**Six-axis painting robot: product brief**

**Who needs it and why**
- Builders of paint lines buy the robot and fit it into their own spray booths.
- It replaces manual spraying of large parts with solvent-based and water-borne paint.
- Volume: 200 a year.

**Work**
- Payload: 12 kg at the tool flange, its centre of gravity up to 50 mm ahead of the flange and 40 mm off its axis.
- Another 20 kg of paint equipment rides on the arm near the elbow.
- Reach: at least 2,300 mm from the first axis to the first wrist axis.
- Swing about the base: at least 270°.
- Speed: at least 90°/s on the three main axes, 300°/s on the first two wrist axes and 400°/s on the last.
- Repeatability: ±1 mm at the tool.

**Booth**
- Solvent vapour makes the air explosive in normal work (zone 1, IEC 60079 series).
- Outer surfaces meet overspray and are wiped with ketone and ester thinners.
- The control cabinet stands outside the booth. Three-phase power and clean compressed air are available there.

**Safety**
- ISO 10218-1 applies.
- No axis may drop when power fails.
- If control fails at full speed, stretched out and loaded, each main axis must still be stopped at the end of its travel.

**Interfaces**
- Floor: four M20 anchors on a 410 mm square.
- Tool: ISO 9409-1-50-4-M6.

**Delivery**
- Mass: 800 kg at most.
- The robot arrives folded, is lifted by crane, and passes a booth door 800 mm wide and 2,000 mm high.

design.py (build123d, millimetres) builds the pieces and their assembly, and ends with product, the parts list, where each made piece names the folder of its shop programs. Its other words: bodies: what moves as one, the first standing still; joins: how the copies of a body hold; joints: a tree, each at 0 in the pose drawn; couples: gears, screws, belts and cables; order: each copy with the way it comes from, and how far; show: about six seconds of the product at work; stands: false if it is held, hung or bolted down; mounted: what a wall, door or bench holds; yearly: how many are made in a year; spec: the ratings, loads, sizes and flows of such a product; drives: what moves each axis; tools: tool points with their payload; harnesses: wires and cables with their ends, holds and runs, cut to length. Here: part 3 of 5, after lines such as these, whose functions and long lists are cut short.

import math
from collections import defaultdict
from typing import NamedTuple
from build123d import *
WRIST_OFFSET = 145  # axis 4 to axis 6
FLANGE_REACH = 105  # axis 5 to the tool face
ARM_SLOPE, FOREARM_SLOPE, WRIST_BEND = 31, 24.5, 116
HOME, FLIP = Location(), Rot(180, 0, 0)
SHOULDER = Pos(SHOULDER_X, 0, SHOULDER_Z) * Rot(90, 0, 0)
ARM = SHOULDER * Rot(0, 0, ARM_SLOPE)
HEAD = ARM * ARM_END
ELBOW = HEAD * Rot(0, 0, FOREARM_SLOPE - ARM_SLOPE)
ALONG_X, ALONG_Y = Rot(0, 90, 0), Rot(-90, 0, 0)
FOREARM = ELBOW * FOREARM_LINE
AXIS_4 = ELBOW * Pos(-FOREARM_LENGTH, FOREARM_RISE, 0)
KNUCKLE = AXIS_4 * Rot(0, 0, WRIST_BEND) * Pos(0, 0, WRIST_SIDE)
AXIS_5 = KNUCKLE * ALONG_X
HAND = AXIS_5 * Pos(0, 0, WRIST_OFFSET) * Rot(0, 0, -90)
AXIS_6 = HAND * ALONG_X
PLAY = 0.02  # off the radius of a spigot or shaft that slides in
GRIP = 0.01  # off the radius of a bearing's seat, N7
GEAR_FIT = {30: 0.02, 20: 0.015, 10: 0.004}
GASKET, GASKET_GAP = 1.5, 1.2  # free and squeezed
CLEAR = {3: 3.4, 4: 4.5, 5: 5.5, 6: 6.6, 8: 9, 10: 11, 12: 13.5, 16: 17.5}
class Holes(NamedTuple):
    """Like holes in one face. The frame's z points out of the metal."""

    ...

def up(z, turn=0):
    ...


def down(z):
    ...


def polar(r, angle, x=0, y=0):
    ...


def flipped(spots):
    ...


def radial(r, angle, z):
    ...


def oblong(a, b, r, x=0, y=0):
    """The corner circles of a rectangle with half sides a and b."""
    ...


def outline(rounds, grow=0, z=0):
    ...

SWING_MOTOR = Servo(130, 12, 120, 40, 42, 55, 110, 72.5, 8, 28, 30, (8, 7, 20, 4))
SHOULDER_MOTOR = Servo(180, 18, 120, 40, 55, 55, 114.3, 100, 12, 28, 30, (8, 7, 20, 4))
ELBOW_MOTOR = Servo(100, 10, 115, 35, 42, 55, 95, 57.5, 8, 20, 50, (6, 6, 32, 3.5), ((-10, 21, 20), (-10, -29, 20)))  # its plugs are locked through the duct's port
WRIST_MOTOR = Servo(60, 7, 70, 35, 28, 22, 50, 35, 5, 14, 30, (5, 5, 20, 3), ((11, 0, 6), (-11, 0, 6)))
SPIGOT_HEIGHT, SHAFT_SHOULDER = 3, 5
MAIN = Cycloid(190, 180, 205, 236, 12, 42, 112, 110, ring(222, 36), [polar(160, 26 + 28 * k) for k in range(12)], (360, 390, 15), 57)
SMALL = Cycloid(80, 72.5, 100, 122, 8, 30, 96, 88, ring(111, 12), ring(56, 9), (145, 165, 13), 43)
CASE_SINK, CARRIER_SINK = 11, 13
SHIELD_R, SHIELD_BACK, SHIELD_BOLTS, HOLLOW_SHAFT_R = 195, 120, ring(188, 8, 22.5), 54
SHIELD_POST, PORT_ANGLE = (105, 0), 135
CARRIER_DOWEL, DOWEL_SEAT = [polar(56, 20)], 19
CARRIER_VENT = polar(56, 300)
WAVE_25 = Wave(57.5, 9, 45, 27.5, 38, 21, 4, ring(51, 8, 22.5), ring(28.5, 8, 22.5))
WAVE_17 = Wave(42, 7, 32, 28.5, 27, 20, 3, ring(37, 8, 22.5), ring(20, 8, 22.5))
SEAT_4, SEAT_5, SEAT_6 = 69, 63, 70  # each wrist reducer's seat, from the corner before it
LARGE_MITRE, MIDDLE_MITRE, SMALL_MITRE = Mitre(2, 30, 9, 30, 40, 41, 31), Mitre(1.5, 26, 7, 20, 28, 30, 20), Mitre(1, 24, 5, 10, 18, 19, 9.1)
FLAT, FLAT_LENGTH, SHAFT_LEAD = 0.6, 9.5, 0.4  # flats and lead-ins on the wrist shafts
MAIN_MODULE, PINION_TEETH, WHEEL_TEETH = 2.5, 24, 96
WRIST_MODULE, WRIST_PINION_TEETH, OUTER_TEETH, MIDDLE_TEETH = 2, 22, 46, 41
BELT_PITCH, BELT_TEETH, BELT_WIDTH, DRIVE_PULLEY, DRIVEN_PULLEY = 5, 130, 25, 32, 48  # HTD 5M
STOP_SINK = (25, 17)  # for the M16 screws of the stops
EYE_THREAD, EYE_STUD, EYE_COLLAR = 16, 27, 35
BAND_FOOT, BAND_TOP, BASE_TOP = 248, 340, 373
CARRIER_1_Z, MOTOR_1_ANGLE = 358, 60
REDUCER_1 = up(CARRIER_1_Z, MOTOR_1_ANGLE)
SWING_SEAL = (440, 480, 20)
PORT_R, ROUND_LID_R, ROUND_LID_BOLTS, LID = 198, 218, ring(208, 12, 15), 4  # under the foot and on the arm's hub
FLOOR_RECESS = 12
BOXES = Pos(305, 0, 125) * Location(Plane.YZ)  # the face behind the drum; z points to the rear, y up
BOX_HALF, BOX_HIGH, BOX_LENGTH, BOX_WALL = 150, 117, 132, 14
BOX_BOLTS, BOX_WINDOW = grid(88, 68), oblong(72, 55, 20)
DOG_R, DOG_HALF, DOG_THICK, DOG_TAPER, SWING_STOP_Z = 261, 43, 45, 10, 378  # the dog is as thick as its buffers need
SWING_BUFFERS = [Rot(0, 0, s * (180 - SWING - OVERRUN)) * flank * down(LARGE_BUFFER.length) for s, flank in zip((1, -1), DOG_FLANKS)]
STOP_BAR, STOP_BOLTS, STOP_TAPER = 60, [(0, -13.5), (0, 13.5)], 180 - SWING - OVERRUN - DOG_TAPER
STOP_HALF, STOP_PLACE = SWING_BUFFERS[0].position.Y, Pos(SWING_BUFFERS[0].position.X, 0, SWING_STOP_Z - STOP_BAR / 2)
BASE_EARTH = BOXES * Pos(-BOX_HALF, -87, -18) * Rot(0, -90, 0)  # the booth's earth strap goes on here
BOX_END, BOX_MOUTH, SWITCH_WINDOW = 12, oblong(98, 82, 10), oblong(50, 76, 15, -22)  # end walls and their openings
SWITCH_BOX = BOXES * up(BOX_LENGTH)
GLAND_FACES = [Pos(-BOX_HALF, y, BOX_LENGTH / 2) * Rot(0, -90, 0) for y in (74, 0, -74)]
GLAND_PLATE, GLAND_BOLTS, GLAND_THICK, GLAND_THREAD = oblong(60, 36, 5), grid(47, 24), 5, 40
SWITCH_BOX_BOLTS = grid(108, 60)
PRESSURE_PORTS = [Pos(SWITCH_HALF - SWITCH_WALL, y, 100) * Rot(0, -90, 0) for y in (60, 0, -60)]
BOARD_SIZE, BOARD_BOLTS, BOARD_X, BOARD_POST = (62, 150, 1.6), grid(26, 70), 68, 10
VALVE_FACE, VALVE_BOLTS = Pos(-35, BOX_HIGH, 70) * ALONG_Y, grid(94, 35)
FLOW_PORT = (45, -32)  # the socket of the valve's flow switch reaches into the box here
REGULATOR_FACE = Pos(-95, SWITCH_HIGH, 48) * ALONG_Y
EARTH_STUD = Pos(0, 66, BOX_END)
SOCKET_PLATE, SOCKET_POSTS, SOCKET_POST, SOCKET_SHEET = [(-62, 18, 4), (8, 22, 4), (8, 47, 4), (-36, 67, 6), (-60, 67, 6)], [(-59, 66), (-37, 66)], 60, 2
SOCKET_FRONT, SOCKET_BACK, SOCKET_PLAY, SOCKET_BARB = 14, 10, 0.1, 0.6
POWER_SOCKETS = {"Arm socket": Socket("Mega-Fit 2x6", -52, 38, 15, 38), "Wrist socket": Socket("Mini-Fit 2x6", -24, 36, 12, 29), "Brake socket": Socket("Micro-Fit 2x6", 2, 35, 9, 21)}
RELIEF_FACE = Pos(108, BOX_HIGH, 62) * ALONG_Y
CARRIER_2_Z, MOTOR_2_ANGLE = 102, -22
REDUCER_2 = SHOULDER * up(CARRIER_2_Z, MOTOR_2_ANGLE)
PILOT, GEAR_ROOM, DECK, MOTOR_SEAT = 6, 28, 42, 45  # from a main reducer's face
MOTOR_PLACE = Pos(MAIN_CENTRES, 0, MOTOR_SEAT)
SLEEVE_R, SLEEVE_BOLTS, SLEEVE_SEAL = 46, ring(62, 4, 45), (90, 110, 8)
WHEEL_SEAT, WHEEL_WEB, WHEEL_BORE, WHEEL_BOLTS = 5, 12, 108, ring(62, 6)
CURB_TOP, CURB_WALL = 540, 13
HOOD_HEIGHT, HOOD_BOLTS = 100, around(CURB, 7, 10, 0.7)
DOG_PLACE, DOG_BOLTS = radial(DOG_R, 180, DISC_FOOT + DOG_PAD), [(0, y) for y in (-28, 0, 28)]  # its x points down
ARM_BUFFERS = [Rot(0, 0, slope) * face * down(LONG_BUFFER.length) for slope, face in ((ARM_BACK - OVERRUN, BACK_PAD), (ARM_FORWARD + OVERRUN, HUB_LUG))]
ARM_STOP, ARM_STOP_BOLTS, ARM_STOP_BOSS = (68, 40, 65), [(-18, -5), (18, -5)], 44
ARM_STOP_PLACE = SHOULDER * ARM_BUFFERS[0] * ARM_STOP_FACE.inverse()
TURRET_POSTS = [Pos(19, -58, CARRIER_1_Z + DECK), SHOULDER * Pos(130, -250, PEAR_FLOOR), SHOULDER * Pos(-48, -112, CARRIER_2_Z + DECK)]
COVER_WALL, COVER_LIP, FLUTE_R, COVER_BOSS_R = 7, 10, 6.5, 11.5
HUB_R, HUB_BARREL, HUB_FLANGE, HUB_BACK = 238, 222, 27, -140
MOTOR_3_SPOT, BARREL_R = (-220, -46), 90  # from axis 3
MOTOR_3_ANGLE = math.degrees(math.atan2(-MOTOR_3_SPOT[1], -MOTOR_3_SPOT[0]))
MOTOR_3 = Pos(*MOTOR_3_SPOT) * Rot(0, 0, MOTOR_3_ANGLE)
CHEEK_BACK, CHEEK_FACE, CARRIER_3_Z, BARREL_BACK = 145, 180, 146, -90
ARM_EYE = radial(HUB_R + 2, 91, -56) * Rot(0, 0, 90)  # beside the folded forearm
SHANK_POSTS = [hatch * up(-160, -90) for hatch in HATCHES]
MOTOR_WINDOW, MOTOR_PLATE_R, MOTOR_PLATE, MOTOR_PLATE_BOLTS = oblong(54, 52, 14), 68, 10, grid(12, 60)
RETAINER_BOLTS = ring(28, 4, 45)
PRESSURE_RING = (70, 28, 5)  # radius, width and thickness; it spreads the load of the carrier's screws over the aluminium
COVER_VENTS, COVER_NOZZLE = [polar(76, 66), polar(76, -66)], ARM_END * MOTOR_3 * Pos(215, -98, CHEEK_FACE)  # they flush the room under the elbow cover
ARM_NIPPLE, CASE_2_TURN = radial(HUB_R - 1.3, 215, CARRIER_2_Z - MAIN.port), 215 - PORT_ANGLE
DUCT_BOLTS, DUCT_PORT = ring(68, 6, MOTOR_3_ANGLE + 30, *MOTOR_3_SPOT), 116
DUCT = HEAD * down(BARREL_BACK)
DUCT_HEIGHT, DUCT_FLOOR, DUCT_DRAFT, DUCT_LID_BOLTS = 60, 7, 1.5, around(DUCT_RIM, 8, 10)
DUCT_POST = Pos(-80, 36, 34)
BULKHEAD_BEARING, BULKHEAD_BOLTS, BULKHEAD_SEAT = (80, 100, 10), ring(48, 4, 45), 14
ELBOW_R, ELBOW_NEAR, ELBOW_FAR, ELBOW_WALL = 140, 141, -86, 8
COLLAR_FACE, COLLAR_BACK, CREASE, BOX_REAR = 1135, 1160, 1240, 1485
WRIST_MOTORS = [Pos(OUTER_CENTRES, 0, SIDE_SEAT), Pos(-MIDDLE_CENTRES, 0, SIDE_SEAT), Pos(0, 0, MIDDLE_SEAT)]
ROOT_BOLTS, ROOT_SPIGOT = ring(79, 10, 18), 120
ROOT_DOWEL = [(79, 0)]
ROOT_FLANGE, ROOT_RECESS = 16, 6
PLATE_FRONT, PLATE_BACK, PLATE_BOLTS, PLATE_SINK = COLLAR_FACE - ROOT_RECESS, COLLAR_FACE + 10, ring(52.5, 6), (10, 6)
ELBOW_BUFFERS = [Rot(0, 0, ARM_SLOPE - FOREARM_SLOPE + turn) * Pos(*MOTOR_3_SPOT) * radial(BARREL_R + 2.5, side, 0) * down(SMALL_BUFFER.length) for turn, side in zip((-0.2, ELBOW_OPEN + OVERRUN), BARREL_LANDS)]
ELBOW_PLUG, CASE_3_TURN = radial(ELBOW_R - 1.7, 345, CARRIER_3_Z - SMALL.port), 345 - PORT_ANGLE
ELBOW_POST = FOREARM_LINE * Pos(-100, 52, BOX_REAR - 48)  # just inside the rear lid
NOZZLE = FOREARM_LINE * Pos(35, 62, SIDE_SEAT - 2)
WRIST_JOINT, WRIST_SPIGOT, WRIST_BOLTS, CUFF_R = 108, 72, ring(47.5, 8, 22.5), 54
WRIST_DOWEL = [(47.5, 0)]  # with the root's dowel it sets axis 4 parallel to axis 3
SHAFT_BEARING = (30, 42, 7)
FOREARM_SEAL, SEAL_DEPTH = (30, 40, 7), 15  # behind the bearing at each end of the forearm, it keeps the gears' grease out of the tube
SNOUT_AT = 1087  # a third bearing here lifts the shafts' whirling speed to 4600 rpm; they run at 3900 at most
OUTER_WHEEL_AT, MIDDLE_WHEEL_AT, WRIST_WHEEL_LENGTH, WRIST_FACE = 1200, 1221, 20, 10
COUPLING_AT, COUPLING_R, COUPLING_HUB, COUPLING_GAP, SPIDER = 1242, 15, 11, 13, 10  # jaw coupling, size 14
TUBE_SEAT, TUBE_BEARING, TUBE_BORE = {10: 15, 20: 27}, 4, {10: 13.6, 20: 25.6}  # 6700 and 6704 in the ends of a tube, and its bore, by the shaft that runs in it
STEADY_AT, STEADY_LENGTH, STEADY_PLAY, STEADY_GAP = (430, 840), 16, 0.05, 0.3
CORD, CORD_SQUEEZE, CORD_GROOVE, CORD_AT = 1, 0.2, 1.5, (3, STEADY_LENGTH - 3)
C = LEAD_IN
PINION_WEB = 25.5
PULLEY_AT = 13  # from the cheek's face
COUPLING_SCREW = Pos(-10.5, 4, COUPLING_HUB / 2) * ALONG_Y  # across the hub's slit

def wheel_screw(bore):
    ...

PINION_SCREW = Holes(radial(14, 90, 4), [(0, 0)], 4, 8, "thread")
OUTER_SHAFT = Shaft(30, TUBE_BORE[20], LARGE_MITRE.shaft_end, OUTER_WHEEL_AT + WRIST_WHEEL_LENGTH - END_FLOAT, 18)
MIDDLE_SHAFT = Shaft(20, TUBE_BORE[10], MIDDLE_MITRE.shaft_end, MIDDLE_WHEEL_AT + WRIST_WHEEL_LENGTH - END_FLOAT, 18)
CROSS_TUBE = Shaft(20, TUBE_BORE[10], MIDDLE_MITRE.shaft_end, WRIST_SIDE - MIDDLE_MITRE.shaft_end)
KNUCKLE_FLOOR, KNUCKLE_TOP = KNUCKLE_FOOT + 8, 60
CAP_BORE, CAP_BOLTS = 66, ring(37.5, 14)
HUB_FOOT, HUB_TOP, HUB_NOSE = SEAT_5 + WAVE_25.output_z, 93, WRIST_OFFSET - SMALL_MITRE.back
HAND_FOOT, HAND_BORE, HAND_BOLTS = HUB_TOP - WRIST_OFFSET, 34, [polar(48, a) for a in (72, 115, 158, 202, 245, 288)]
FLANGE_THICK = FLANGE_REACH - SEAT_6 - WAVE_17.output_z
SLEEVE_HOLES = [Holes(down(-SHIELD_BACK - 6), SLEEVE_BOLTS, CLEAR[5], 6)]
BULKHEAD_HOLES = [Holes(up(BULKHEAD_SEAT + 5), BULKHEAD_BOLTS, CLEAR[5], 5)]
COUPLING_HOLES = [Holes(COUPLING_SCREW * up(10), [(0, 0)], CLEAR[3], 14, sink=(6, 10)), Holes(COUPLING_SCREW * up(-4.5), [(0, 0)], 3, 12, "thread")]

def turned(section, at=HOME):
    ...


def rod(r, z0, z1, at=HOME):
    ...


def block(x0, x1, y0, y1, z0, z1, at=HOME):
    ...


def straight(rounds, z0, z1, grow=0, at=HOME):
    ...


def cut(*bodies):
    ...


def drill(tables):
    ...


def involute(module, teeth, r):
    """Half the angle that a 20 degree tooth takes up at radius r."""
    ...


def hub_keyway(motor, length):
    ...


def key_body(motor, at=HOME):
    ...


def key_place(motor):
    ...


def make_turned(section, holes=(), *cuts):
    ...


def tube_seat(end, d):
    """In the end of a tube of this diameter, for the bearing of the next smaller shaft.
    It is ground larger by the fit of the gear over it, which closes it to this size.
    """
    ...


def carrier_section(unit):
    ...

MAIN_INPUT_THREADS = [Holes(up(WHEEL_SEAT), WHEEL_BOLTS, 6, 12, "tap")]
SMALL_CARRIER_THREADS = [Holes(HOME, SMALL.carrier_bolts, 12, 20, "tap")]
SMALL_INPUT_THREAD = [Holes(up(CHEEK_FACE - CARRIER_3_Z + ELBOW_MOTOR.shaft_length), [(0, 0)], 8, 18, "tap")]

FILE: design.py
def make_main_input():
    spigot = WHEEL_BORE / 2 - PLAY
    return make_turned([(77, -59.95), (77, -30.05), (70, -30.05), (70, WHEEL_SEAT), (spigot, WHEEL_SEAT), (spigot, WHEEL_SEAT + 8, C), (SLEEVE_R + 2, WHEEL_SEAT + 8),
                        (SLEEVE_R + 2, 3 - SHIELD_BACK), (HOLLOW_SHAFT_R, 3 - SHIELD_BACK, C), (HOLLOW_SHAFT_R, -59.95)], MAIN_INPUT_THREADS)


def make_small_carrier():
    return make_turned([*carrier_section(SMALL), (12.55, 0), (12.55, -60), (20, -60), (20, -80), (12.55, -80), (12.55, -SMALL.length)],
                       [*SMALL_CARRIER_THREADS, Holes(HOME, CARRIER_DOWEL, 10 + 2 * (GRIP + PLAY), 14, "dowel"), Holes(HOME, [CARRIER_VENT], 8, SMALL.length)])


def make_small_input():
    face = CHEEK_FACE - CARRIER_3_Z
    end, r = face + ELBOW_MOTOR.shaft_length, (ELBOW_MOTOR.shaft - PLAY) / 2
    return make_turned([(0, 4 - SMALL.body_end), (12.5, 4 - SMALL.body_end), (12.5, -79.95), (19, -79.95), (19, -60.05), (12.5, -60.05), (12.5, face - 12, 1), (r, face - 12), (r, end, C), (0, end)],
                       SMALL_INPUT_THREAD, key_body(ELBOW_MOTOR, up(face) * key_place(ELBOW_MOTOR)))


def make_wave_housing(unit):
    r, body, low = unit.output_r + 0.05, unit.body_r - PLAY, -unit.depth
    section = [(body, low, C), (body, 0), (unit.flange_r, 0), (unit.flange_r, unit.flange, C), (body, unit.flange), (body, unit.output_z - 2.5), (r, unit.output_z - 2.5), (r, 13), (r + 3, 10), (r, 7), (r, 2),
               (r - 4, 2), (r - 4, low + 5), (r - 18, low + 5), (r - 18, low)]
    return make_turned(section, [Holes(up(unit.flange), unit.bolts, CLEAR[unit.screw], unit.flange)])


def output_threads(unit):
    return [Holes(up(unit.output_z), unit.output_bolts, unit.screw, 10, "tap")]


def make_wave_output(unit):
    r, cup, bore = unit.output_r - PLAY, 7 - unit.depth, unit.output_r - 17
    section = [(r - 4.2, cup), (r - 4.2, 2.05), (r, 2.05), (r, 7), (r + 3, 10), (r, 13), (r, unit.output_z, C), (bore, unit.output_z), (bore, 2.05), (r - 5.4, 2.05), (r - 5.4, cup)]
    return make_turned(section, output_threads(unit))


def input_holes(gear, seat):
    end = down(gear.shaft_end - seat)
    return [Holes(end, [(0, 0)], 4, 9, "tap") if gear is SMALL_MITRE else tube_seat(end, gear.bore)]


def make_wave_input(unit, gear, seat, bore):
    """The wave generator, with its shaft drawn out to carry a mitre gear."""
    r, journal, start, low, top = gear.bore / 2, unit.output_r - 18, gear.shaft_end - seat, 5.05 - unit.depth, unit.output_z - 4
    shoulder = gear.back - seat
    section = [(r, start, SHAFT_LEAD), (r, shoulder), (journal, shoulder), (journal, low), (unit.output_r - 5.5, low), (unit.output_r - 5.5, low + 12), (journal + 3, low + 12), (journal + 3, 2), (journal, 2), (journal, top), (bore / 2, top), (bore / 2, start)]
    return make_turned(section, input_holes(gear, seat), block(r - FLAT, r, -r, r, start, start + FLAT_LENGTH))


def make_mitre_gear(gear):
    m, r, lean, bore = gear.module, gear.module * gear.teeth / 2, math.sqrt(0.5), (gear.bore - GEAR_FIT[gear.bore]) / 2
    toe, pitch = 1 - gear.face * lean / r, 360 / gear.teeth

    def point(height, scale=1):  # on the back cone, above the pitch cone
        return (r + height * lean) * scale, (r - height * lean) * scale

    def flank(height, side, scale):
        x, z = point(height, scale)
        return x, side * x * math.tan(math.radians(pitch / 2 - involute(m, gear.teeth / lean, r / lean + height) / lean)), z

    heel, root = point(-1.6 * m), point(-1.25 * m, toe)
    front = gear.shaft_end if gear is SMALL_MITRE else root[1]
    section = [(root[0] - 0.3, front), point(m, toe), point(m), heel, (gear.hub / 2, heel[1]), (gear.hub / 2, gear.back - 0.5), (bore + 1.4, gear.back - 0.5), (bore + 1.4, gear.back), (bore, gear.back), (bore, front)]
    heights = [-1.25 * m, -0.45 * m, 0.3 * m, 1.15 * m]
    inner, outer = [[flank(h, side, scale) for side in (1, -1) for h in heights[::side]] for scale in (toe - 0.06, 1.06)]
    walls = [[inner[k - 1], inner[k], outer[k], outer[k - 1]] for k in range(len(inner))]
    gap = Solid(Shell([Face(Wire.make_polygon(wall)) for wall in (inner, outer, *walls)]))
    with BuildPart() as wheel:
        add(turned(section))
        cut(*[Rot(0, 0, pitch * (k + 0.25)) * gap for k in range(gear.teeth)])
        add(rod(bore + 0.5, gear.shaft_end, gear.shaft_end + FLAT_LENGTH - 0.5) & block(gear.bore / 2 - FLAT, r, -r, r, 0, gear.back))  # the flat of the D bore
    return wheel.part


BELT_CENTRES = math.hypot(*MOTOR_3_SPOT)
BELT_RADII = [n * BELT_PITCH / (2 * math.pi) for n in (DRIVE_PULLEY, DRIVEN_PULLEY)]
BELT_LEAN = math.degrees(math.asin((BELT_RADII[1] - BELT_RADII[0]) / BELT_CENTRES))
BELT_LAND, PULLEY_HUB, PULLEY_FACE = 0.57, 9, 27
PULLEY_END = PULLEY_AT + PULLEY_HUB + PULLEY_FACE + 3


def make_belt():
    """Teeth are counted from the back of the driven pulley."""
    rounds = [(BELT_CENTRES, 0, BELT_RADII[1]), (0, 0, BELT_RADII[0])]
    line = outline(rounds)
    start = math.radians(90 + BELT_LEAN) * BELT_RADII[1]
    tooth = [(-1.45, 0), (-1.1, 1.4), (0, 1.95), (1.1, 1.4), (1.45, 0)]
    inside = []
    for k in range(BELT_TEETH):
        for along, depth in tooth:
            t = ((start + along) / line.length + k / BELT_TEETH) % 1
            inside.append(line.position_at(t) + Vector(0, 0, 1).cross(line.tangent_at(t)) * (BELT_LAND + depth))
    with BuildPart() as belt:
        extrude(Face(outline(rounds, 1.17), [Wire.make_polygon(inside)]), amount=BELT_WIDTH, dir=(0, 0, 1))
    return belt.part


PULLEY_SCREW = [Holes(radial(18, 90, PULLEY_HUB / 2), [(0, 0)], 4, 8.5, "thread")]


def make_pulley(teeth):
    r, low = teeth * BELT_PITCH / (2 * math.pi) - BELT_LAND, PULLEY_HUB + 1.5
    high, bore = low + PULLEY_FACE, ELBOW_MOTOR.shaft / 2 + PLAY / 2
    groove = Solid.extrude(Face(Wire.make_polygon([(r + x, y, low) for x, y in ((0.3, -1.85), (0.3, 1.85), (-1.6, 1.3), (-2.2, 0), (-1.6, -1.3))])), (0, 0, PULLEY_FACE))
    rim = [(r + 4, PULLEY_HUB), (r + 4, low), (r, low), (r, high), (r + 4, high), (r + 4, high + 1.5)]
    if teeth == DRIVEN_PULLEY:  # it has no flanges, so the belt slides on from the side
        rim = [(18, low), (r, low), (r, high), (18, high), (18, high + 1.5)]
    section = [(18, 0), *[(18, PULLEY_HUB)] * (teeth == DRIVE_PULLEY), *rim, (bore, high + 1.5), (bore, 0)]
    return make_turned(section, PULLEY_SCREW, hub_keyway(ELBOW_MOTOR, high + 1.5), *[Rot(0, 0, 360 * k / teeth) * groove for k in range(teeth)])


def coupling_jaws(z0, z1, *angles):
    wedge = Face(Wire.make_polygon([(*polar(r, a), z0) for r, a in ((8, -25), (2 * COUPLING_R, -25), (2 * COUPLING_R, 25), (8, 25))]))
    return [Rot(0, 0, a) * Solid.extrude(wedge, (0, 0, z1 - z0)) for a in angles]


def make_coupling_hub(bore):
    with BuildPart() as hub:
        add([rod(COUPLING_R, 0, COUPLING_HUB), *coupling_jaws(COUPLING_HUB, COUPLING_HUB + COUPLING_GAP - 1.5, 90, 270)])
        add(turned([(COUPLING_R, 0, C), (COUPLING_R, 30), (bore / 2, 30), (bore / 2, 0, C)]), mode=Mode.INTERSECT)
        cut(block(-COUPLING_R, 0, -0.5, 0.5, 0, COUPLING_HUB))
        drill(COUPLING_HOLES)
    return hub.part


def make_spider():
    return make_turned([(COUPLING_R, 0, C), (COUPLING_R, SPIDER, C), (5, SPIDER), (5, 0)], (), *coupling_jaws(0, SPIDER, 0, 90, 180, 270))


def make_ring(bore, outside, width):
    edge = min(0.3, width / 10)
    return make_turned([(outside / 2, 0, edge), (outside / 2, width, edge), (bore / 2, width, edge), (bore / 2, 0, edge)])


def make_inner_ring(bore, outside, width):
    return make_ring(bore, bore + 0.32 * (outside - bore), width)


def make_outer_ring(bore, outside, width):
    return make_ring(bore + 0.32 * (outside - bore) + 0.2, outside, width)


def ball_track(d, gap=0):
    r, middle = d / 2 + 0.23 * (TUBE_SEAT[d] - d) + gap, TUBE_BEARING / 2
    return [(r, 0), (r, middle - 0.7), (r + 0.6, middle), (r, middle + 0.7), (r, TUBE_BEARING)]


def make_tube_inner_ring(d):
    return make_turned([*ball_track(d), (d / 2, TUBE_BEARING, 0.2), (d / 2, 0, 0.2)])


def make_tube_outer_ring(d):
    r = TUBE_SEAT[d] / 2
    return make_turned([(r, 0, 0.2), (r, TUBE_BEARING, 0.2), *reversed(ball_track(d, PLAY))])


def make_shaft_seal(bore, outside, width):  # as fitted: free, its rubber case is larger and its lip tighter
    a, b = bore / 2, outside / 2
    return make_turned([(b, 0), (b, width, C), (a + 1.5, width), (a, 0.4 * width), (a, 0.25 * width), (a + 2.5, 0.2 * width), (a + 3, width - 2), (b - 2, width - 2), (b - 2, 0)])


def make_dowel(d, length):  # ISO 8734, m6
    return make_turned([(0, 0), (d / 2 + GRIP, 0, C), (d / 2 + GRIP, length, C), (0, length)])


def make_screw(d, length, head="cap"):
    """ISO 4762 cap screw, ISO 7380 button screw or ISO 4026 set screw."""
    head_r = {3: 5.5, 4: 7, 5: 8.5, 6: 10, 8: 13, 10: 16, 12: 18, 16: 24}[d] / 2
    top = {"cap": [(d / 2, 0), (head_r, 0), (head_r, d, d / 10), (0, d)], "button": [(d / 2, 0), (0.9 * d, 0), (0.9 * d, 0.1 * d), (0.7 * d, 0.38 * d), (0.4 * d, 0.55 * d), (0, 0.55 * d)], "set": [(d / 2, 0), (0, 0)]}[head]
    with BuildPart() as screw:
        add(turned([(0, -length), (d / 2, -length, d / 10), *top]))
        with BuildSketch(Plane.XY.offset(top[-1][1])):
            RegularPolygon({"cap": 0.4, "button": 0.31, "set": 0.25}[head] * d, 6, major_radius=False)
        extrude(amount=-0.4 * d, mode=Mode.SUBTRACT)
    return screw.part


def make_lifting_eye():  # DIN 580 M16
    with BuildPart() as eye:
        add(turned([(0, -EYE_STUD), (EYE_THREAD / 2, -EYE_STUD, 1), (EYE_THREAD / 2, 0), (EYE_COLLAR / 2, 0), (EYE_COLLAR / 2, 5.5), (4, 12), (0, 12)]))
        with Locations(Pos(0, 0, 31) * Rot(90, 0, 0)):
            Torus(24.5, 7)
    return eye.part


def post_threads(d, length):
    return [Holes(up(length), [(0, 0)], d, 2 * d, "thread")]


def make_post(d, length, stud):
    with BuildPart() as post:
        with BuildSketch():
            RegularPolygon({3: 5.5, 6: 10}[d] / 2, 6, major_radius=False)
        extrude(amount=length)
        add(rod(d / 2, -stud, 0))
        drill(post_threads(d, length))
    return post.part


def clip_eye(d):
    return Pos(-d / 2 - 9, 0, d / 2 + 2.8) * ALONG_Y


def make_cable_clip(d):
    with BuildPart() as clip:
        add([rod(d / 2 + 2.7, -7.5, 7.5, clip_eye(d)), block(-d / 2 - 9, 7, -7.5, 7.5, 0, 2)])
        cut(rod(d / 2, -8, 8, clip_eye(d)), rod(3.2, 0, 2))
    return clip.part


EARTH_COLLAR, EARTH_WASHER, EARTH_LENGTH = 4, 0.7, 18


def make_earth_stud():
    with BuildPart() as earth:
        with BuildSketch():
            RegularPolygon(6.5, 6, major_radius=False)
        extrude(amount=EARTH_COLLAR)
        add(turned([(0, -9), (3, -9, C), (3, EARTH_LENGTH, C), (0, EARTH_LENGTH)]))
    return earth.part


def make_nut(d, flats, height):
    with BuildPart() as nut:
        with BuildSketch():
            RegularPolygon(flats / 2, 6, major_radius=False)
            Circle(d / 2, mode=Mode.SUBTRACT)
        extrude(amount=height)
    return nut.part


def make_buffer(size):
    return make_turned([(0, -size.stud_length), (size.stud / 2, -size.stud_length, C), (size.stud / 2, 0), (size.d / 2, 0), (size.d / 2, size.length, 2), (0, size.length)])


def make_grease_nipple(d):
    return make_turned([(0, -5.5), (d / 2, -5.5), (d / 2, 0), (d / 2 + 1, 0), (d / 2 + 1, 3), (2.2, 4), (2.2, 5.5), (3.25, 7), (2, 10), (0, 10)])


GLAND_LENGTH, GLAND_CUFF, GLAND_INSIDE = 62, 108, -24  # the conduit is pushed into the cuff


def make_conduit_gland():
    with BuildPart() as gland:
        add(turned([(0, GLAND_INSIDE), (GLAND_THREAD / 2, GLAND_INSIDE, 1), (GLAND_THREAD / 2, 0), (27, 0), (27, 24), (33, 24, 2), (33, 52, 3), (27, GLAND_LENGTH - 3), (27, GLAND_CUFF), (25.5, GLAND_CUFF), (25, GLAND_LENGTH), (0, GLAND_LENGTH)]))
        with BuildSketch():
            RegularPolygon(30, 6, major_radius=False)
        extrude(amount=12)
    return gland.part


def make_power_socket(socket):
    """It is pushed into the plate from behind, up to its collar; an ear at each end snaps over the front."""
    a, b = socket.width / 2, socket.length / 2
    with BuildPart() as housing:
        add([block(-a, a, -b, b, -SOCKET_BACK, SOCKET_FRONT), block(-a - 1.5, a + 1.5, -b - 1.5, b + 1.5, -2, 0)])
        with BuildSketch(Plane.YZ):
            Polygon((-b - SOCKET_BARB, SOCKET_SHEET), (b + SOCKET_BARB, SOCKET_SHEET), (b, SOCKET_SHEET + 5), (-b, SOCKET_SHEET + 5), align=None)
        extrude(amount=2, both=True)
    return housing.part


VALVE_TOP, VALVE_PORTS = 104, [(-65, 28), (-65, -28), (0, 28), (0, -28), (65, -28)]
FLOW_SOCKET = Pos(*FLOW_PORT) * down(-BOX_WALL - 2)
VALVE_THREADS = [Holes(up(VALVE_TOP), VALVE_PORTS, 10, 10, "thread")]


def make_purge_valve():
    with BuildPart() as valve:
        add([straight(oblong(104, 50, 5), 0, 10), straight(oblong(78, 44, 5), 10, 46)])
        add([straight(oblong(27, 54, 5, x), 46, VALVE_TOP) for x in (-56, 0, 56)])  # three exhaust valves on one inlet
        add(rod(5, -BOX_WALL - 3, 0, FLOW_SOCKET))
        drill([Holes(up(10), VALVE_BOLTS, CLEAR[6], 10), Holes(down(0), [(0, 0)], 20, 30), *VALVE_THREADS])
    return valve.part


REGULATOR_PORT, REGULATOR_TOP = Pos(24, 0, 80) * ALONG_X, 100
REGULATOR_THREADS = [Holes(REGULATOR_PORT, [(0, 0)], 10, 10, "thread")]


def make_regulator():
    with BuildPart() as regulator:
        add(turned([(0, -11), (8, -11, 1), (8, 0), (15, 0), (15, 10), (11, 10), (11, 45), (0, 45)]))
        add(straight(oblong(24, 28, 6), 42, REGULATOR_TOP))
        add(turned([(0, 20), (9, 20), (9, 55), (13, 55), (13, 68), (10, 68), (10, 92, 2), (0, 92)], radial(0, -90, 55)))  # silencer
        drill(REGULATOR_THREADS)
    return regulator.part


def make_regulator_knob():
    return make_turned([(0, 0), (24, 0), (24, 28, 3), (15, 30), (14, 62, 3), (0, 62)])


ELBOW_MOUTH = Pos(22, 0, 18) * ALONG_X


def make_push_in_elbow():
    with BuildPart() as fitting:
        add(turned([(0, -8), (5, -8, C), (5, 0), (8, 0), (8, 7), (6, 7), (6, 25, 2), (0, 25)]))
        add(turned([(0, -22), (5.5, -22), (5.5, -4), (7, -4), (7, 0), (0, 0)], ELBOW_MOUTH))
    return fitting.part


PRESSURE_SWITCH_LENGTH, NOZZLE_LENGTH = 55, 32


def make_purge_nozzle():
    section = [(0, -8), (3, -8, C), (3, 0), (7, 0), (7, 22, 1), (5.5, 22), (5.5, NOZZLE_LENGTH), (2, NOZZLE_LENGTH), (2, 8), (0, 8)]
    return make_turned(section, [Holes(radial(7, 90, 12), [(0, 0)], 3, 14)])


FLOW_NOZZLE_PORTS = [Pos(x, 0, NOZZLE_LENGTH + 8) for x in (9, -9)]  # hose and socket


def make_flow_nozzle():
    with BuildPart() as nozzle:
        add(turned([(0, -8), (3, -8, C), (3, 0), (7, 0), (7, 4), (16, 4), (16, NOZZLE_LENGTH, 1), (0, NOZZLE_LENGTH)]))
        add([rod(5.5, -9, 0, port) for port in FLOW_NOZZLE_PORTS])
        drill([Holes(FLOW_NOZZLE_PORTS[0], [(0, 0)], 4, NOZZLE_LENGTH), Holes(radial(16, 0, 12), [(0, 0)], 3, 32)])
    return nozzle.part


def make_relief_valve():
    with BuildPart() as valve:
        add(turned([(7.5, -13), (10, -13, 1), (10, 0), (19, 0), (19, 30, 3), (0, 30), (0, 5), (7.5, 5)]))
        drill([Holes(radial(19, angle, 14), [(0, 0)], 9, 10) for angle in range(0, 360, 90)])
    return valve.part


def make_pressure_switch():
    return make_turned([(0, -9), (5, -9, C), (5, 0), (11, 0), (11, 8), (16, 8), (16, 44, 2), (5, 44), (5, PRESSURE_SWITCH_LENGTH), (0, PRESSURE_SWITCH_LENGTH)])


# ================================================================ where each copy sits, in the order of assembly
# Every screw, plug and fitting is set with sealing thread locker, and the milled joints between housings, motors, reducers,
# caps and valves with liquid gasket; neither is drawn
SQUEEZED = up((GASKET_GAP - GASKET) / 2)
PLACES, BODIES, JOINS, FASTENERS, HOLDS, CLIP_STEPS = defaultdict(list), defaultdict(list, base=[]), [], {}, {}, []


def at(place):
    return [round(v, 3) for v in place.position]


def way(place):
    return [round(v, 6) for v in Plane(place).z_dir]


def fit(piece, body, *places):
    """Puts copies of a piece on a body, and gives their names."""
    names = [f"{piece}-{len(PLACES[piece]) + k + 1}" for k in range(len(places))]
    PLACES[piece] += places
    BODIES[body] += names
    return names


def put(copies, side=None, travel=150):
    """A step of the assembly: the copies come in against the z of side."""
    return {"put": copies} if side is None else {"put": copies, "from": way(side), "travel": travel}


def mount(piece, body, place, travel=150):
    return put(fit(piece, body, place), place, travel)


def bench(name, steps, side, travel):
    return [{"group": name, "steps": steps}, put(["@" + name], side, travel)]


def joined(copies, to, how="press"):
    JOINS.extend([copy, to, how] for copy in copies)
    return copies


def screws(d, length, body, face, spots=((0, 0),), head="cap"):
    name = f"{head.capitalize()} screw M{d}x{length}"
    standard = {"cap": "ISO4762", "button": "ISO7380", "set": "ISO4026"}[head]
    FASTENERS[name] = {"bought": f"{standard} M{d}x{length}", "finish": "zinc steel"}
    return put(fit(name, body, *[face * Pos(*spot) for spot in spots]), face, length + 20)


def sideways(d, length, face, spots):
    """Screws that stand close to the forearm are brought alongside it first."""
    return [{"put": screws(d, length, "forearm", face, [spot])["put"], "path": [[(length + 5) * v for v in way(face)], [0, math.copysign(400, at(face * Pos(*spot))[1]), 0]]} for spot in spots]


def ball_bearing(name, shaft_body, housing_body, place, shaft, housing, travel=60):
    """With no shaft or no housing given, that ring is left free to slide."""
    inner, outer = fit(name + " inner ring", shaft_body, place), fit(name + " outer ring", housing_body, place)
    return put((joined(inner, shaft) if shaft else inner) + (joined(outer, housing) if housing else outer), place, travel)


def lid(piece, gasket, body, rim, bolts, screw, grip=LID, head="cap", travel=60):
    return [mount(gasket, body, rim * SQUEEZED, travel), mount(piece, body, rim * up(GASKET_GAP), travel), screws(*screw, body, rim * up(GASKET_GAP + grip), bolts, head)]


def dowels(d, length, body, face, spots, depth, to):
    """Pins that are pressed this deep into a face."""
    return put(joined(fit(f"Dowel {d}x{length}", body, *[face * Pos(*spot, -depth) for spot in spots]), to), face, length + 10)


def hood_screws(spots, *path):
    return [{"put": screws(6, 20, "turret", up(CURB_TOP + GASKET_GAP + COVER_LIP), [spot])["put"], "path": list(path)} for spot in spots]


def grease(body, d, inlet, outlet, outlet_body=None):
    return [mount(f"Grease nipple M{d}", body, inlet, 20), screws(d, {6: 8, 10: 10}[d], outlet_body or body, outlet, head="button")]


def servo(name, motor, body, rotor, face, turn, keyed=True):
    """A motor with its key, on the bench. Its shaft points along the z of face."""
    shaft = face * Rot(0, 0, turn)
    unit = [*fit(name + " stator", body, face), *fit(name + " rotor", rotor, shaft), *fit(name + " brake", body, face), *fit(name + " encoder", body, face)]
    return [put(unit), mount("Key {}x{}x{}".format(*motor.key), rotor, shaft * key_place(motor), 120)] if keyed else [put(unit)]


def clamp(name, d, body, foot, posts=(), depth=40, aside=13.4):
    """The posts of a cable clip, which is wrapped round the harness and screwed down once that is drawn in.
    The harness runs along the y of foot. The clip lies this deep behind its lid.
    """
    steps = []
    for length in posts:
        steps.append(mount(f"Cable post {length}", body, foot, depth + length))
        foot = foot * up(length)
    clip = fit(f"Cable clip {d}", body, foot)
    CLIP_STEPS.extend([{"put": clip, "path": [at(Rot(*foot.orientation) * Pos(*move)) for move in ((aside, 0, 3), (0, 0, depth))]}, screws(6, 12, body, foot * up(2)) | {"travel": depth}])
    HOLDS[name] = {"by": clip[0], "after": clip[0], "at": at(foot * clip_eye(d)), "along": way(foot * clip_eye(d))}
    return steps


def main_reducer(axis, frame, case_frame, case_body):
    """A hollow cycloidal reducer with its centre wheel. The carrier goes on the turret."""
    gear, seal = f"centre gear {axis}", fit("Main reducer seal", case_body, case_frame * up(-MAIN.flange_top - MAIN.seal[2]))
    return [put(fit("Main reducer case", case_body, case_frame) + seal + fit("Main reducer carrier", "turret", frame) + fit("Main reducer input", gear, frame)),
            mount("Centre wheel", gear, frame * up(WHEEL_SEAT), 40), screws(6, 20, gear, frame * up(WHEEL_SEAT + WHEEL_WEB), WHEEL_BOLTS)]


def close_reducer(axis, frame, case, body):
    """The carrier is bolted to the turret; end shield and cable sleeve then shut the grease in."""
    return [screws(12, 120, "turret", frame * down(CARRIER_SINK - MAIN.length), MAIN.carrier_bolts),
            put(fit("Main reducer shield", body, case), case * FLIP, 260), screws(6, 16, body, case * down(-SHIELD_BACK), SHIELD_BOLTS),
            put(fit("Cable sleeve", body, case), case * FLIP, 200), screws(5, 12, body, case * SLEEVE_HOLES[0].on, SLEEVE_BOLTS)]


def main_motor(axis, name, motor):
    face, rotor, turn = MOTOR_FACES[axis], f"rotor {axis}", 180 / PINION_TEETH
    steps = [*servo(name, motor, "turret", rotor, face, turn), mount("Main pinion", rotor, face * up(SHAFT_SHOULDER, turn), 50),
             mount("End washer", rotor, face * up(SHAFT_SHOULDER + PINION_WEB), 30), screws(8, 16, rotor, face * up(SHAFT_SHOULDER + PINION_WEB + 3))]
    return [*bench(f"motor {axis}", steps, face * FLIP, 250), screws(motor.screw, {8: 25, 12: 35}[motor.screw], "turret", face * down(-motor.flange), motor.bolts)]


def pulley(piece, body, shaft, *clamping):
    """Its set screw is tightened last."""
    return [mount(piece, body, shaft * up(PULLEY_AT), 60), *clamping, screws(4, 8, body, shaft * radial(ELBOW_MOTOR.shaft / 2 + 8, 90, PULLEY_AT + PULLEY_HUB / 2), head="set")]


def mitre(gear, body, apex, shaft):
    """A mitre gear goes on its shaft from the corner; apex has its z along the shaft and its x toward the flat.
    The two larger sizes are shrunk on, and their fit alone holds 10 N m and 1 kN, against 8 N m and 0.1 kN at the motor's peak.
    The small one is drawn on cold by the thread in the shaft's end, with 1.1 kN; its flat drives, and the end screw keeps it on.
    """
    name = {LARGE_MITRE: "Large", MIDDLE_MITRE: "Middle", SMALL_MITRE: "Small"}[gear] + " mitre gear"
    steps = [put(joined(fit(name, body, apex), shaft + "-1"), apex * FLIP, 100)]
    if gear is SMALL_MITRE:  # the washer seats on the shaft's end
        steps += [mount("Gear washer", body, apex * down(gear.shaft_end), 100), screws(4, 8, body, apex * down(gear.shaft_end - 1), head="button")]
    return steps


def tube_bearing(d, shaft_body, tube_body, end, shaft, tube):
    """A sealed ball bearing in the end of a tube, whose z points out of it. The washer turns with the shaft and hands the gear's thrust to the inner ring."""
    return [ball_bearing(f"Tube bearing {d}", shaft_body, tube_body, end * up(-TUBE_BEARING), shaft, tube, 100), mount(f"Thrust washer {d}", shaft_body, end, 100)]


def steadies(piece, body, tube):
    """A mandrel with a depth stop pushes each bush, with its O-rings on, into the tube from the nearer end."""
    steps = []
    for z, side in zip(STEADY_AT, (FOREARM * FLIP, FOREARM)):
        bush = fit(piece, body, FOREARM * up(z))
        rings = joined(joined(fit(f"{piece} O-ring", body, *[FOREARM * up(z + groove) for groove in CORD_AT]), bush[0]), tube)
        steps += bench(bush[0].lower(), [put(bush), put(rings[:1], FOREARM * FLIP, 10), put(rings[1:], FOREARM, 10)], side, 450)
    return steps


def coupling_hub(piece, place, shaft):
    return [put(joined(fit(piece, "rotor 6", place), shaft, "clamp"), place, 40), screws(3, 12, "rotor 6", place * COUPLING_SCREW)]


def wrist_motor(axis, piece, turn):
    face, rotor = MOTOR_FACES[axis], f"rotor {axis}"
    steps = servo("Wrist motor", WRIST_MOTOR, "forearm", rotor, face, turn, keyed=bool(piece))
    if piece:
        hub = face * up(SHAFT_SHOULDER, turn)
        steps += [mount(piece, rotor, hub, 50), screws(4, 8, rotor, hub * PINION_SCREW.on * up(1), head="set")]
    else:  # its jaws plug into the spider as the motor goes in
        steps += coupling_hub("Motor hub", COUPLING_PLACE * Rot(0, 0, 90) * down(2 * COUPLING_HUB + COUPLING_GAP), "Wrist motor rotor-3")
    return [*bench(f"motor {axis}", steps, FOREARM, 300), screws(5, 16, "forearm", face * down(-WRIST_MOTOR.flange), WRIST_MOTOR.bolts)]


def pinion_turn(teeth, wheel_turn, side):
    """How a wrist pinion stands to mesh with its wheel; side is its direction from the wheel."""
    return (wheel_turn - side) * teeth / WRIST_PINION_TEETH - side - 180 - 180 / WRIST_PINION_TEETH


MOTOR_FACES = {1: REDUCER_1 * MOTOR_PLACE * FLIP, 2: REDUCER_2 * MOTOR_PLACE * FLIP, 3: HEAD * MOTOR_3 * up(CHEEK_FACE)}
MOTOR_FACES = {axis: face * Rot(0, 0, 180) for axis, face in MOTOR_FACES.items()} | {4 + k: FOREARM * place * FLIP for k, place in enumerate(WRIST_MOTORS)}
CASE_1, CASE_2, REDUCER_3 = up(CARRIER_1_Z), ARM * up(CARRIER_2_Z, CASE_2_TURN), HEAD * up(CARRIER_3_Z)
SHIELD_2, CASE_3 = CASE_2 * Rot(0, 0, -90), ELBOW * up(CARRIER_3_Z, CASE_3_TURN)
INPUT_3 = HEAD * up(CHEEK_FACE, MOTOR_3_ANGLE)
OUTER_TURN, INNER_TURN = 180, 180 - WRIST_BEND
OUTER_LINE, INNER_LINE, CROSS_LINE, INPUT_6 = FOREARM * Rot(0, 0, OUTER_TURN), FOREARM * Rot(0, 0, INNER_TURN), AXIS_4 * Rot(0, 0, WRIST_BEND), AXIS_6 * Rot(0, 0, 90)
COUPLING_PLACE = INNER_LINE * up(COUPLING_AT, 180)
BOARD = SWITCH_BOX * Pos(BOARD_X, 0, BOX_END + BOARD_POST)
GLANDS = [BOXES * face * up(GASKET_GAP + GLAND_THICK) for face in GLAND_FACES]
SOCKETS = BOXES * up(BOX_END + SOCKET_POST)
VALVE, REGULATOR = BOXES * VALVE_FACE, SWITCH_BOX * REGULATOR_FACE
AIR_ELBOWS = [*[VALVE * Pos(*spot) * up(VALVE_TOP, turn) for spot, turn in zip(VALVE_PORTS, (-90, -70, -90, -90, -90))], REGULATOR * REGULATOR_PORT * Rot(0, 0, 180)]

ORDER = [
    # axis 1
    put(fit("Base", "base", HOME)),
    *bench("reducer 1", main_reducer(1, REDUCER_1, CASE_1, "base"), HOME, 300),
    screws(10, 35, "base", CASE_1 * up(-MAIN.flange_top - CASE_SINK), MAIN.case_bolts),
    put(joined(fit("Swing seal", "base", up(BASE_TOP - SWING_SEAL[2])), "Base-1"), HOME, 80),
    *bench("turret", [
        put(fit("Turret", "turret", HOME)),
        *[put(joined(fit("Sleeve seal", "turret", reducer * up(GEAR_ROOM)), "Turret-1"), reducer * FLIP, 60) for reducer in (REDUCER_1, REDUCER_2)]], HOME, 150),
    *close_reducer(1, REDUCER_1, CASE_1, "base"),
    *clamp("base", 26, "base", CASE_1 * Pos(*SHIELD_POST) * down(-SHIELD_BACK) * Rot(0, 0, 78), (60, 60, 60)),
    mount("Stop block", "base", STOP_PLACE, 80),
    screws(16, 70, "base", STOP_PLACE * up(STOP_BAR - STOP_SINK[1]), STOP_BOLTS),
    *[mount("Large buffer", "base", place, 30) for place in SWING_BUFFERS],
    mount("Stop dog", "turret", DOG_PLACE, 250),
    screws(16, 55, "turret", DOG_PLACE * up(DOG_THICK - STOP_SINK[1]), DOG_BOLTS),
    *clamp("tunnel", 26, "turret", TURRET_POSTS[0], (40, 40), 100),
    mount("Arm stop", "turret", ARM_STOP_PLACE, 80),
    screws(16, 90, "turret", ARM_STOP_PLACE * up(ARM_STOP[2]), ARM_STOP_BOLTS),

    *[mount("Long buffer", "turret", SHOULDER * place, 30) for place in ARM_BUFFERS],
    *main_motor(1, "Swing motor", SWING_MOTOR),
    *clamp("chamber", 24, "turret", TURRET_POSTS[1] * Rot(0, 0, -100), (60,)),
    *clamp("shoulder", 21, "turret", TURRET_POSTS[2] * Rot(0, 0, 170), (60, 40)),
    # axis 2
    *bench("lower arm", [
        put(fit("Lower arm", "arm", ARM)),
        dowels(10, 32, "arm", REDUCER_3 * FLIP, flipped(CARRIER_DOWEL), DOWEL_SEAT, "Lower arm-1"),
        mount("Lifting eye", "arm", ARM * ARM_EYE, 40),
        *bench("reducer 2", main_reducer(2, REDUCER_2, CASE_2, "arm"), ARM, 200),
        screws(10, 35, "arm", CASE_2 * up(-MAIN.flange_top - CASE_SINK), MAIN.case_bolts)], ARM * FLIP, 450),
    *close_reducer(2, REDUCER_2, SHIELD_2, "arm"),
    *clamp("hub", 21, "arm", SHIELD_2 * Pos(*SHIELD_POST) * down(-SHIELD_BACK) * Rot(0, 0, -79), (40, 40)),
    *[step for k, post in enumerate(SHANK_POSTS, 1) for step in clamp(f"shank {k}", 21, "arm", ARM * post, (60, 40), 150)],
    *main_motor(2, "Shoulder motor", SHOULDER_MOTOR),
    # axis 3
    *bench("elbow", [
        put(fit("Elbow housing", "forearm", ELBOW)),
        put(fit("Elbow reducer case", "forearm", CASE_3) + fit("Elbow reducer seal", "forearm", CASE_3 * up(-SMALL.flange_top - SMALL.seal[2]))
            + fit("Elbow reducer carrier", "arm", REDUCER_3) + fit("Elbow reducer input", "input 3", REDUCER_3 * Rot(0, 0, MOTOR_3_ANGLE)), ELBOW, 200),
        screws(10, 25, "forearm", ELBOW * up(CARRIER_3_Z - SMALL.flange_top - CASE_SINK), SMALL.case_bolts),
        *[mount("Small buffer", "forearm", ELBOW * place, 30) for place in ELBOW_BUFFERS],
        ball_bearing("Bulkhead bearing", "arm", "forearm", ELBOW * down(ELBOW_FAR + 2 * BULKHEAD_BEARING[2]), "Bulkhead-1", "Elbow housing-1"),
        put(joined(fit("Bulkhead seal", "forearm", ELBOW * down(ELBOW_FAR + BULKHEAD_BEARING[2])), "Elbow housing-1"), ELBOW * FLIP, 40)], ELBOW * FLIP, 400),
    mount("Pressure ring", "arm", HEAD * up(CHEEK_FACE), 70),
    screws(12, 55, "arm", HEAD * up(CHEEK_FACE + PRESSURE_RING[2]), SMALL.carrier_bolts),  # 60 kN each, which holds 4500 N m
    put(joined(fit("Input seal", "arm", HEAD * up(CHEEK_FACE - 20)), "Lower arm-1"), HEAD, 90),
    # The inner ring slides onto the input shaft, so no press force enters the reducer; the end screw clamps it to the shoulder through pulley and spacer.
    ball_bearing("Input bearing", "input 3", "arm", HEAD * up(CHEEK_FACE - 12), None, "Lower arm-1", 90),
    mount("Bearing retainer", "arm", HEAD * up(CHEEK_FACE), 70),
    screws(5, 12, "arm", HEAD * up(CHEEK_FACE + LID), RETAINER_BOLTS),
    mount("Bearing spacer", "input 3", INPUT_3, 70),
    put(fit("Key 6x6x32", "input 3", INPUT_3 * key_place(ELBOW_MOTOR)), INPUT_3 * ALONG_X, 40),
    *pulley("Driven pulley", "input 3", INPUT_3, mount("End washer", "input 3", INPUT_3 * up(PULLEY_END), 30), screws(8, 20, "input 3", INPUT_3 * up(PULLEY_END + 3))),
    *bench("motor 3", [
        *servo("Elbow motor", ELBOW_MOTOR, "arm", "rotor 3", MOTOR_FACES[3], 0),
        mount("Motor plate", "arm", MOTOR_FACES[3], 70),
        screws(8, 20, "arm", MOTOR_FACES[3] * down(-ELBOW_MOTOR.flange), ELBOW_MOTOR.bolts),
        *pulley("Drive pulley", "rotor 3", MOTOR_FACES[3])], HEAD, 280),
    screws(6, 20, "arm", MOTOR_FACES[3] * up(MOTOR_PLATE), MOTOR_PLATE_BOLTS),
    {"put": fit("Timing belt", "arm", HEAD * MOTOR_3 * up(CHEEK_FACE + PULLEY_AT + PULLEY_HUB + 2.5)), "in_place": "wound"},  # an endless belt: hooked over the drive pulley, slid onto the other, and tensioned by the motor plate
    mount("Cable duct", "arm", DUCT, 80),
    mount("Bulkhead", "arm", DUCT, 100),
    screws(5, 12, "arm", DUCT * BULKHEAD_HOLES[0].on, BULKHEAD_BOLTS),
    screws(6, 16, "arm", DUCT * up(DUCT_FLOOR), flipped(DUCT_BOLTS)),  # once the bulkhead has centred the duct on axis 3
    *clamp("duct", 17, "arm", DUCT * DUCT_POST * Rot(0, 0, 78), (60, 60)),
    # forearm with its three shafts
    dowels(8, 20, "forearm", FOREARM * down(COLLAR_FACE), ROOT_DOWEL, 11, "Elbow housing-1"),
    *bench("forearm", [
        put(fit("Forearm tube", "forearm", FOREARM)),
        put(joined(fit("Root cone", "forearm", FOREARM), "Forearm tube-1", "weld"), FOREARM, 40),  # TIG, ground flush
        put(joined(fit("Forearm cuff", "forearm", FOREARM), "Forearm tube-1", "weld"), FOREARM * FLIP, 40),
        *bench("bearing plate", [
            put(fit("Bearing plate", "forearm", FOREARM)),
            ball_bearing("Shaft bearing", "outer shaft", "forearm", FOREARM * down(SNOUT_AT + SHAFT_BEARING[2]), None, "Bearing plate-1")], FOREARM, 80),
        screws(5, 20, "forearm", FOREARM * up(PLATE_BACK - PLATE_SINK[1]), PLATE_BOLTS),
        *bench("outer shaft", [put(fit("Outer shaft", "outer shaft", OUTER_LINE)), *steadies("Large steady", "outer shaft", "Outer shaft-1")], FOREARM, 1250),
        put(joined(fit("Forearm seal", "forearm", FOREARM * up(LARGE_MITRE.back + SEAL_DEPTH - FOREARM_SEAL[2])), "Forearm cuff-1"), FOREARM * FLIP, 60),  # a sleeve guards the lips from the flats
        put(joined(fit("Forearm seal", "forearm", FOREARM * down(OUTER_WHEEL_AT - SEAL_DEPTH + FOREARM_SEAL[2])), "Bearing plate-1"), FOREARM, 60),
        ball_bearing("Shaft bearing", "outer shaft", "forearm", FOREARM * down(LARGE_MITRE.back + SHAFT_BEARING[2]), "Outer shaft-1", "Forearm cuff-1"),
        ball_bearing("Shaft bearing", "outer shaft", "forearm", FOREARM * up(OUTER_WHEEL_AT - SHAFT_BEARING[2]), "Outer shaft-1", None),
        *mitre(LARGE_MITRE, "outer shaft", OUTER_LINE, "Outer shaft"),
        put(joined(fit("Outer wheel", "outer shaft", OUTER_LINE * up(OUTER_WHEEL_AT)), "Outer shaft-1"), FOREARM, 40),  # both wheels are shrunk on, and hold 35 N m
        screws(4, 8, "outer shaft", OUTER_LINE * up(OUTER_WHEEL_AT) * wheel_screw(OUTER_SHAFT.d).on * up(1 - FLAT), head="set"),
        *bench("middle shaft", [
            put(fit("Middle shaft", "middle shaft", INNER_LINE)),
            *steadies("Small steady", "middle shaft", "Middle shaft-1"),
            *tube_bearing(20, "middle shaft", "outer shaft", FOREARM * down(OUTER_SHAFT.start), "Middle shaft-1", "Outer shaft-1"),
            *mitre(MIDDLE_MITRE, "middle shaft", INNER_LINE, "Middle shaft")], FOREARM * FLIP, 1300),
        *tube_bearing(20, "middle shaft", "outer shaft", FOREARM * up(OUTER_SHAFT.end), None, "Outer shaft-1"),
        put(joined(fit("Middle wheel", "middle shaft", INNER_LINE * up(MIDDLE_WHEEL_AT)), "Middle shaft-1"), FOREARM, 40),
        screws(4, 8, "middle shaft", INNER_LINE * up(MIDDLE_WHEEL_AT) * wheel_screw(MIDDLE_SHAFT.d).on * up(1 - FLAT), head="set"),
        *bench("centre shaft", [
            put(fit("Centre shaft", "rotor 6", INNER_LINE)),
            *tube_bearing(10, "rotor 6", "middle shaft", FOREARM * down(MIDDLE_SHAFT.start), "Centre shaft-1", "Middle shaft-1"),
            *mitre(SMALL_MITRE, "rotor 6", INNER_LINE, "Centre shaft")], FOREARM * FLIP, 1300),
        *tube_bearing(10, "rotor 6", "middle shaft", FOREARM * up(MIDDLE_SHAFT.end), None, "Middle shaft-1"),
        *coupling_hub("Shaft hub", COUPLING_PLACE, "Centre shaft-1"),
        put(joined(fit("Coupling spider", "rotor 6", COUPLING_PLACE * up(COUPLING_HUB + (COUPLING_GAP - SPIDER) / 2)), "Shaft hub-1"), FOREARM, 40),
        *bench("wrist base", [put(fit("Wrist base", "forearm", AXIS_4)), dowels(5, 16, "forearm", FOREARM * up(WRIST_JOINT), WRIST_DOWEL, 7, "Wrist base-1")], FOREARM * FLIP, 150),
        *sideways(5, 25, FOREARM * up(WRIST_JOINT + 16), WRIST_BOLTS)], FOREARM * FLIP, 200),
    *sideways(8, 30, FOREARM * down(COLLAR_FACE - ROOT_FLANGE), ROOT_BOLTS),
    *wrist_motor(4, "Long pinion", pinion_turn(OUTER_TEETH, OUTER_TURN, 0)),
    *wrist_motor(5, "Short pinion", pinion_turn(MIDDLE_TEETH, INNER_TURN, 180)),
    *wrist_motor(6, None, 180 - INNER_TURN),
    mount("Flow nozzle", "forearm", ELBOW * NOZZLE, 260),
    *clamp("elbow", 17, "forearm", ELBOW * ELBOW_POST * Rot(0, 0, 150), depth=60, aside=-3),
    mount("Purge nozzle", "arm", ARM * COVER_NOZZLE, 40),
    # axis 4
    *bench("reducer 4", [
        put(fit("Reducer 4 housing", "forearm", AXIS_4 * up(SEAT_4)) + fit("Reducer 4 output", "knuckle", CROSS_LINE * up(SEAT_4)) + fit("Reducer 4 input", "input 4", AXIS_4 * up(SEAT_4))),
        *mitre(LARGE_MITRE, "input 4", AXIS_4, "Reducer 4 input"),
        *tube_bearing(20, "cross tube", "input 4", AXIS_4 * down(LARGE_MITRE.shaft_end), "Cross tube-1", "Reducer 4 input-1"),
        *bench("cross tube", [
            put(fit("Cross tube", "cross tube", CROSS_LINE)),
            *mitre(MIDDLE_MITRE, "cross tube", CROSS_LINE, "Cross tube"),
            mount("Cross shaft", "cross shaft", CROSS_LINE),
            *tube_bearing(10, "cross shaft", "cross tube", AXIS_4 * down(CROSS_TUBE.start), "Cross shaft-1", "Cross tube-1"),
            *tube_bearing(10, "cross shaft", "cross tube", AXIS_4 * up(CROSS_TUBE.end), "Cross shaft-1", "Cross tube-1"),
            *mitre(SMALL_MITRE, "cross shaft", CROSS_LINE, "Cross shaft")], AXIS_4 * FLIP, 150)], AXIS_4, 100),
    screws(4, 16, "forearm", AXIS_4 * up(SEAT_4 + WAVE_25.flange), WAVE_25.bolts),
    mount("Knuckle", "knuckle", KNUCKLE, 80),
    screws(4, 16, "knuckle", KNUCKLE * up(KNUCKLE_FLOOR), WAVE_25.output_bolts),
    ball_bearing("Cross bearing", "cross tube", "knuckle", KNUCKLE * up(-MIDDLE_MITRE.back - 7), "Cross tube-1", "Knuckle-1", 110),
    *mitre(MIDDLE_MITRE, "cross tube", KNUCKLE * FLIP, "Cross tube"),
    *mitre(SMALL_MITRE, "cross shaft", KNUCKLE * FLIP, "Cross shaft"),
    # axis 5
    *bench("reducer 5", [
        put(fit("Reducer 5 housing", "knuckle", AXIS_5 * up(SEAT_5)) + fit("Reducer 5 output", "hand", AXIS_5 * up(SEAT_5)) + fit("Reducer 5 input", "input 5", AXIS_5 * up(SEAT_5))),
        *mitre(MIDDLE_MITRE, "input 5", AXIS_5, "Reducer 5 input"),
        mount("Hand shaft", "hand shaft", AXIS_5),
        *tube_bearing(10, "hand shaft", "input 5", AXIS_5 * down(MIDDLE_MITRE.shaft_end), "Hand shaft-1", "Reducer 5 input-1"),
        *mitre(SMALL_MITRE, "hand shaft", AXIS_5, "Hand shaft")], AXIS_5, 100),
    screws(4, 16, "knuckle", AXIS_5 * up(SEAT_5 + WAVE_25.flange), WAVE_25.bolts),
    mount("Wrist cap", "knuckle", KNUCKLE * up(KNUCKLE_TOP), 30),
    screws(3, 8, "knuckle", KNUCKLE * up(KNUCKLE_TOP + 2.5), CAP_BOLTS),
    mount("Hand hub", "hand", AXIS_5, 90),
    screws(4, 12, "hand", AXIS_5 * up(HUB_TOP - 4.5), WAVE_25.output_bolts),
    ball_bearing("Hand bearing", "hand shaft", "hand", AXIS_5 * up(HUB_NOSE - 5), "Hand shaft-1", "Hand hub-1"),
    *mitre(SMALL_MITRE, "hand shaft", AXIS_5 * down(WRIST_OFFSET), "Hand shaft"),
    mount("Hand housing", "hand", HAND, 70),
    screws(5, 16, "hand", HAND * up(HAND_FOOT + 8), HAND_BOLTS),
    # axis 6
    *bench("reducer 6", [
        put(fit("Reducer 6 housing", "hand", AXIS_6 * up(SEAT_6)) + fit("Reducer 6 output", "flange", AXIS_6 * up(SEAT_6)) + fit("Reducer 6 input", "input 6", INPUT_6 * up(SEAT_6))),
        *mitre(SMALL_MITRE, "input 6", INPUT_6, "Reducer 6 input")], AXIS_6, 90),
    mount("Nose ring", "hand", AXIS_6 * up(SEAT_6), 40),
    screws(3, 20, "hand", AXIS_6 * up(SEAT_6 + 14), WAVE_17.bolts),
    mount("Tool flange", "flange", AXIS_6 * up(FLANGE_REACH - FLANGE_THICK), 30),
    screws(3, 16, "flange", AXIS_6 * up(FLANGE_REACH - 5), WAVE_17.output_bolts),
    # connection box and purge gear
    mount("Connection box", "base", BOXES, 60),
    screws(8, 25, "base", BOXES * up(BOX_END), BOX_BOLTS),
    mount("Earth stud", "base", BOXES * EARTH_STUD, 30),
    *[mount(f"Cable post {SOCKET_POST}", "base", BOXES * Pos(*spot, BOX_END), 130) for spot in SOCKET_POSTS],
    mount("Switch box", "base", SWITCH_BOX, 60),
    screws(6, 20, "base", SWITCH_BOX * up(BOX_END), SWITCH_BOX_BOLTS),
    put(fit("Board post", "base", *[BOARD * Pos(*spot, -BOARD_POST) for spot in BOARD_BOLTS]), BOARD),
    mount("Battery board", "base", BOARD),
    screws(3, 6, "base", BOARD * up(BOARD_SIZE[2]), BOARD_BOLTS),
    {"put": fit("Pressure switch", "base", *[SWITCH_BOX * port for port in PRESSURE_PORTS]), "path": [[0, -20, 0], [80, 0, 0]]},
    put(fit("Gland gasket", "base", *[BOXES * face * SQUEEZED for face in GLAND_FACES]), GLANDS[0], 30),
    *[step for name, gland in zip(("Power", "Signal", "Air"), GLANDS) for step in (
        *bench(f"{name} gland", [put(fit("Gland plate", "base", gland * up(-GLAND_THICK))), mount(f"{name} gland", "base", gland, 40), mount("Gland nut", "base", gland * down(-GLAND_THICK), 40)], gland, 60),
        screws(5, 12, "base", gland, GLAND_BOLTS))],
    *bench("socket plate", [put(fit("Socket plate", "base", SOCKETS)),
                            *[put(joined(fit(name, "base", SOCKETS * socket.place), "Socket plate-1", "snap"), SOCKETS * FLIP, 20) for name, socket in POWER_SOCKETS.items()]], SOCKETS, 220),
    screws(6, 12, "base", SOCKETS * up(SOCKET_SHEET), SOCKET_POSTS),
    put(fit("Regulator", "base", REGULATOR) + fit("Regulator knob", "base", REGULATOR * up(REGULATOR_TOP)), REGULATOR, 40),
    mount("Purge valve", "base", VALVE, 60),
    screws(6, 16, "base", VALVE * up(10), VALVE_BOLTS),
    mount("Relief valve", "base", BOXES * RELIEF_FACE, 40),
    *[mount("Push-in elbow", "base", place, 25) for place in AIR_ELBOWS],
    # the harness is drawn in, clipped and earthed; then the covers close the chambers
    *CLIP_STEPS,
    *[mount(piece, "base", BOXES * EARTH_STUD * up(EARTH_COLLAR + z), 270) for piece, z in (("Earth lock washer", 0), ("Earth nut", EARTH_WASHER))],
    *[mount(piece, "base", BASE_EARTH * up(z), 30) for piece, z in (("Earth stud", 0), ("Earth lock washer", EARTH_COLLAR), ("Earth nut", EARTH_COLLAR + EARTH_WASHER))],
    *lid("Round lid", "Round gasket", "base", down(FLOOR_RECESS), ROUND_LID_BOLTS, (6, 16)),
    *lid("Round lid", "Round gasket", "arm", ARM * down(HUB_BACK), ROUND_LID_BOLTS, (6, 16)),
    # the hood is lowered over motor 1 beside the arm's buffer, and pushed under it
    *[{"put": fit(piece, "turret", up(CURB_TOP) * lift), "path": [[0, 0, 1.5], [45, 75, 0], [0, 0, 85], [0, 350, 0]]} for piece, lift in (("Hood gasket", SQUEEZED), ("Motor hood", up(GASKET_GAP)))],
    *hood_screws(HOOD_BOLTS[:2], [0, 0, 58], [300, 0, 0]),
    *hood_screws(HOOD_BOLTS[2:4], [0, 0, 84], [300, 0, 0]),
    *hood_screws(HOOD_BOLTS[4:8], [0, 0, 150], [0, 300, 0]),
    *hood_screws(HOOD_BOLTS[:7:-1], [0, 0, 22.5], [-11, 0, 0], [0, 400, 0]),  # under the arm's hub, with a flat ratchet
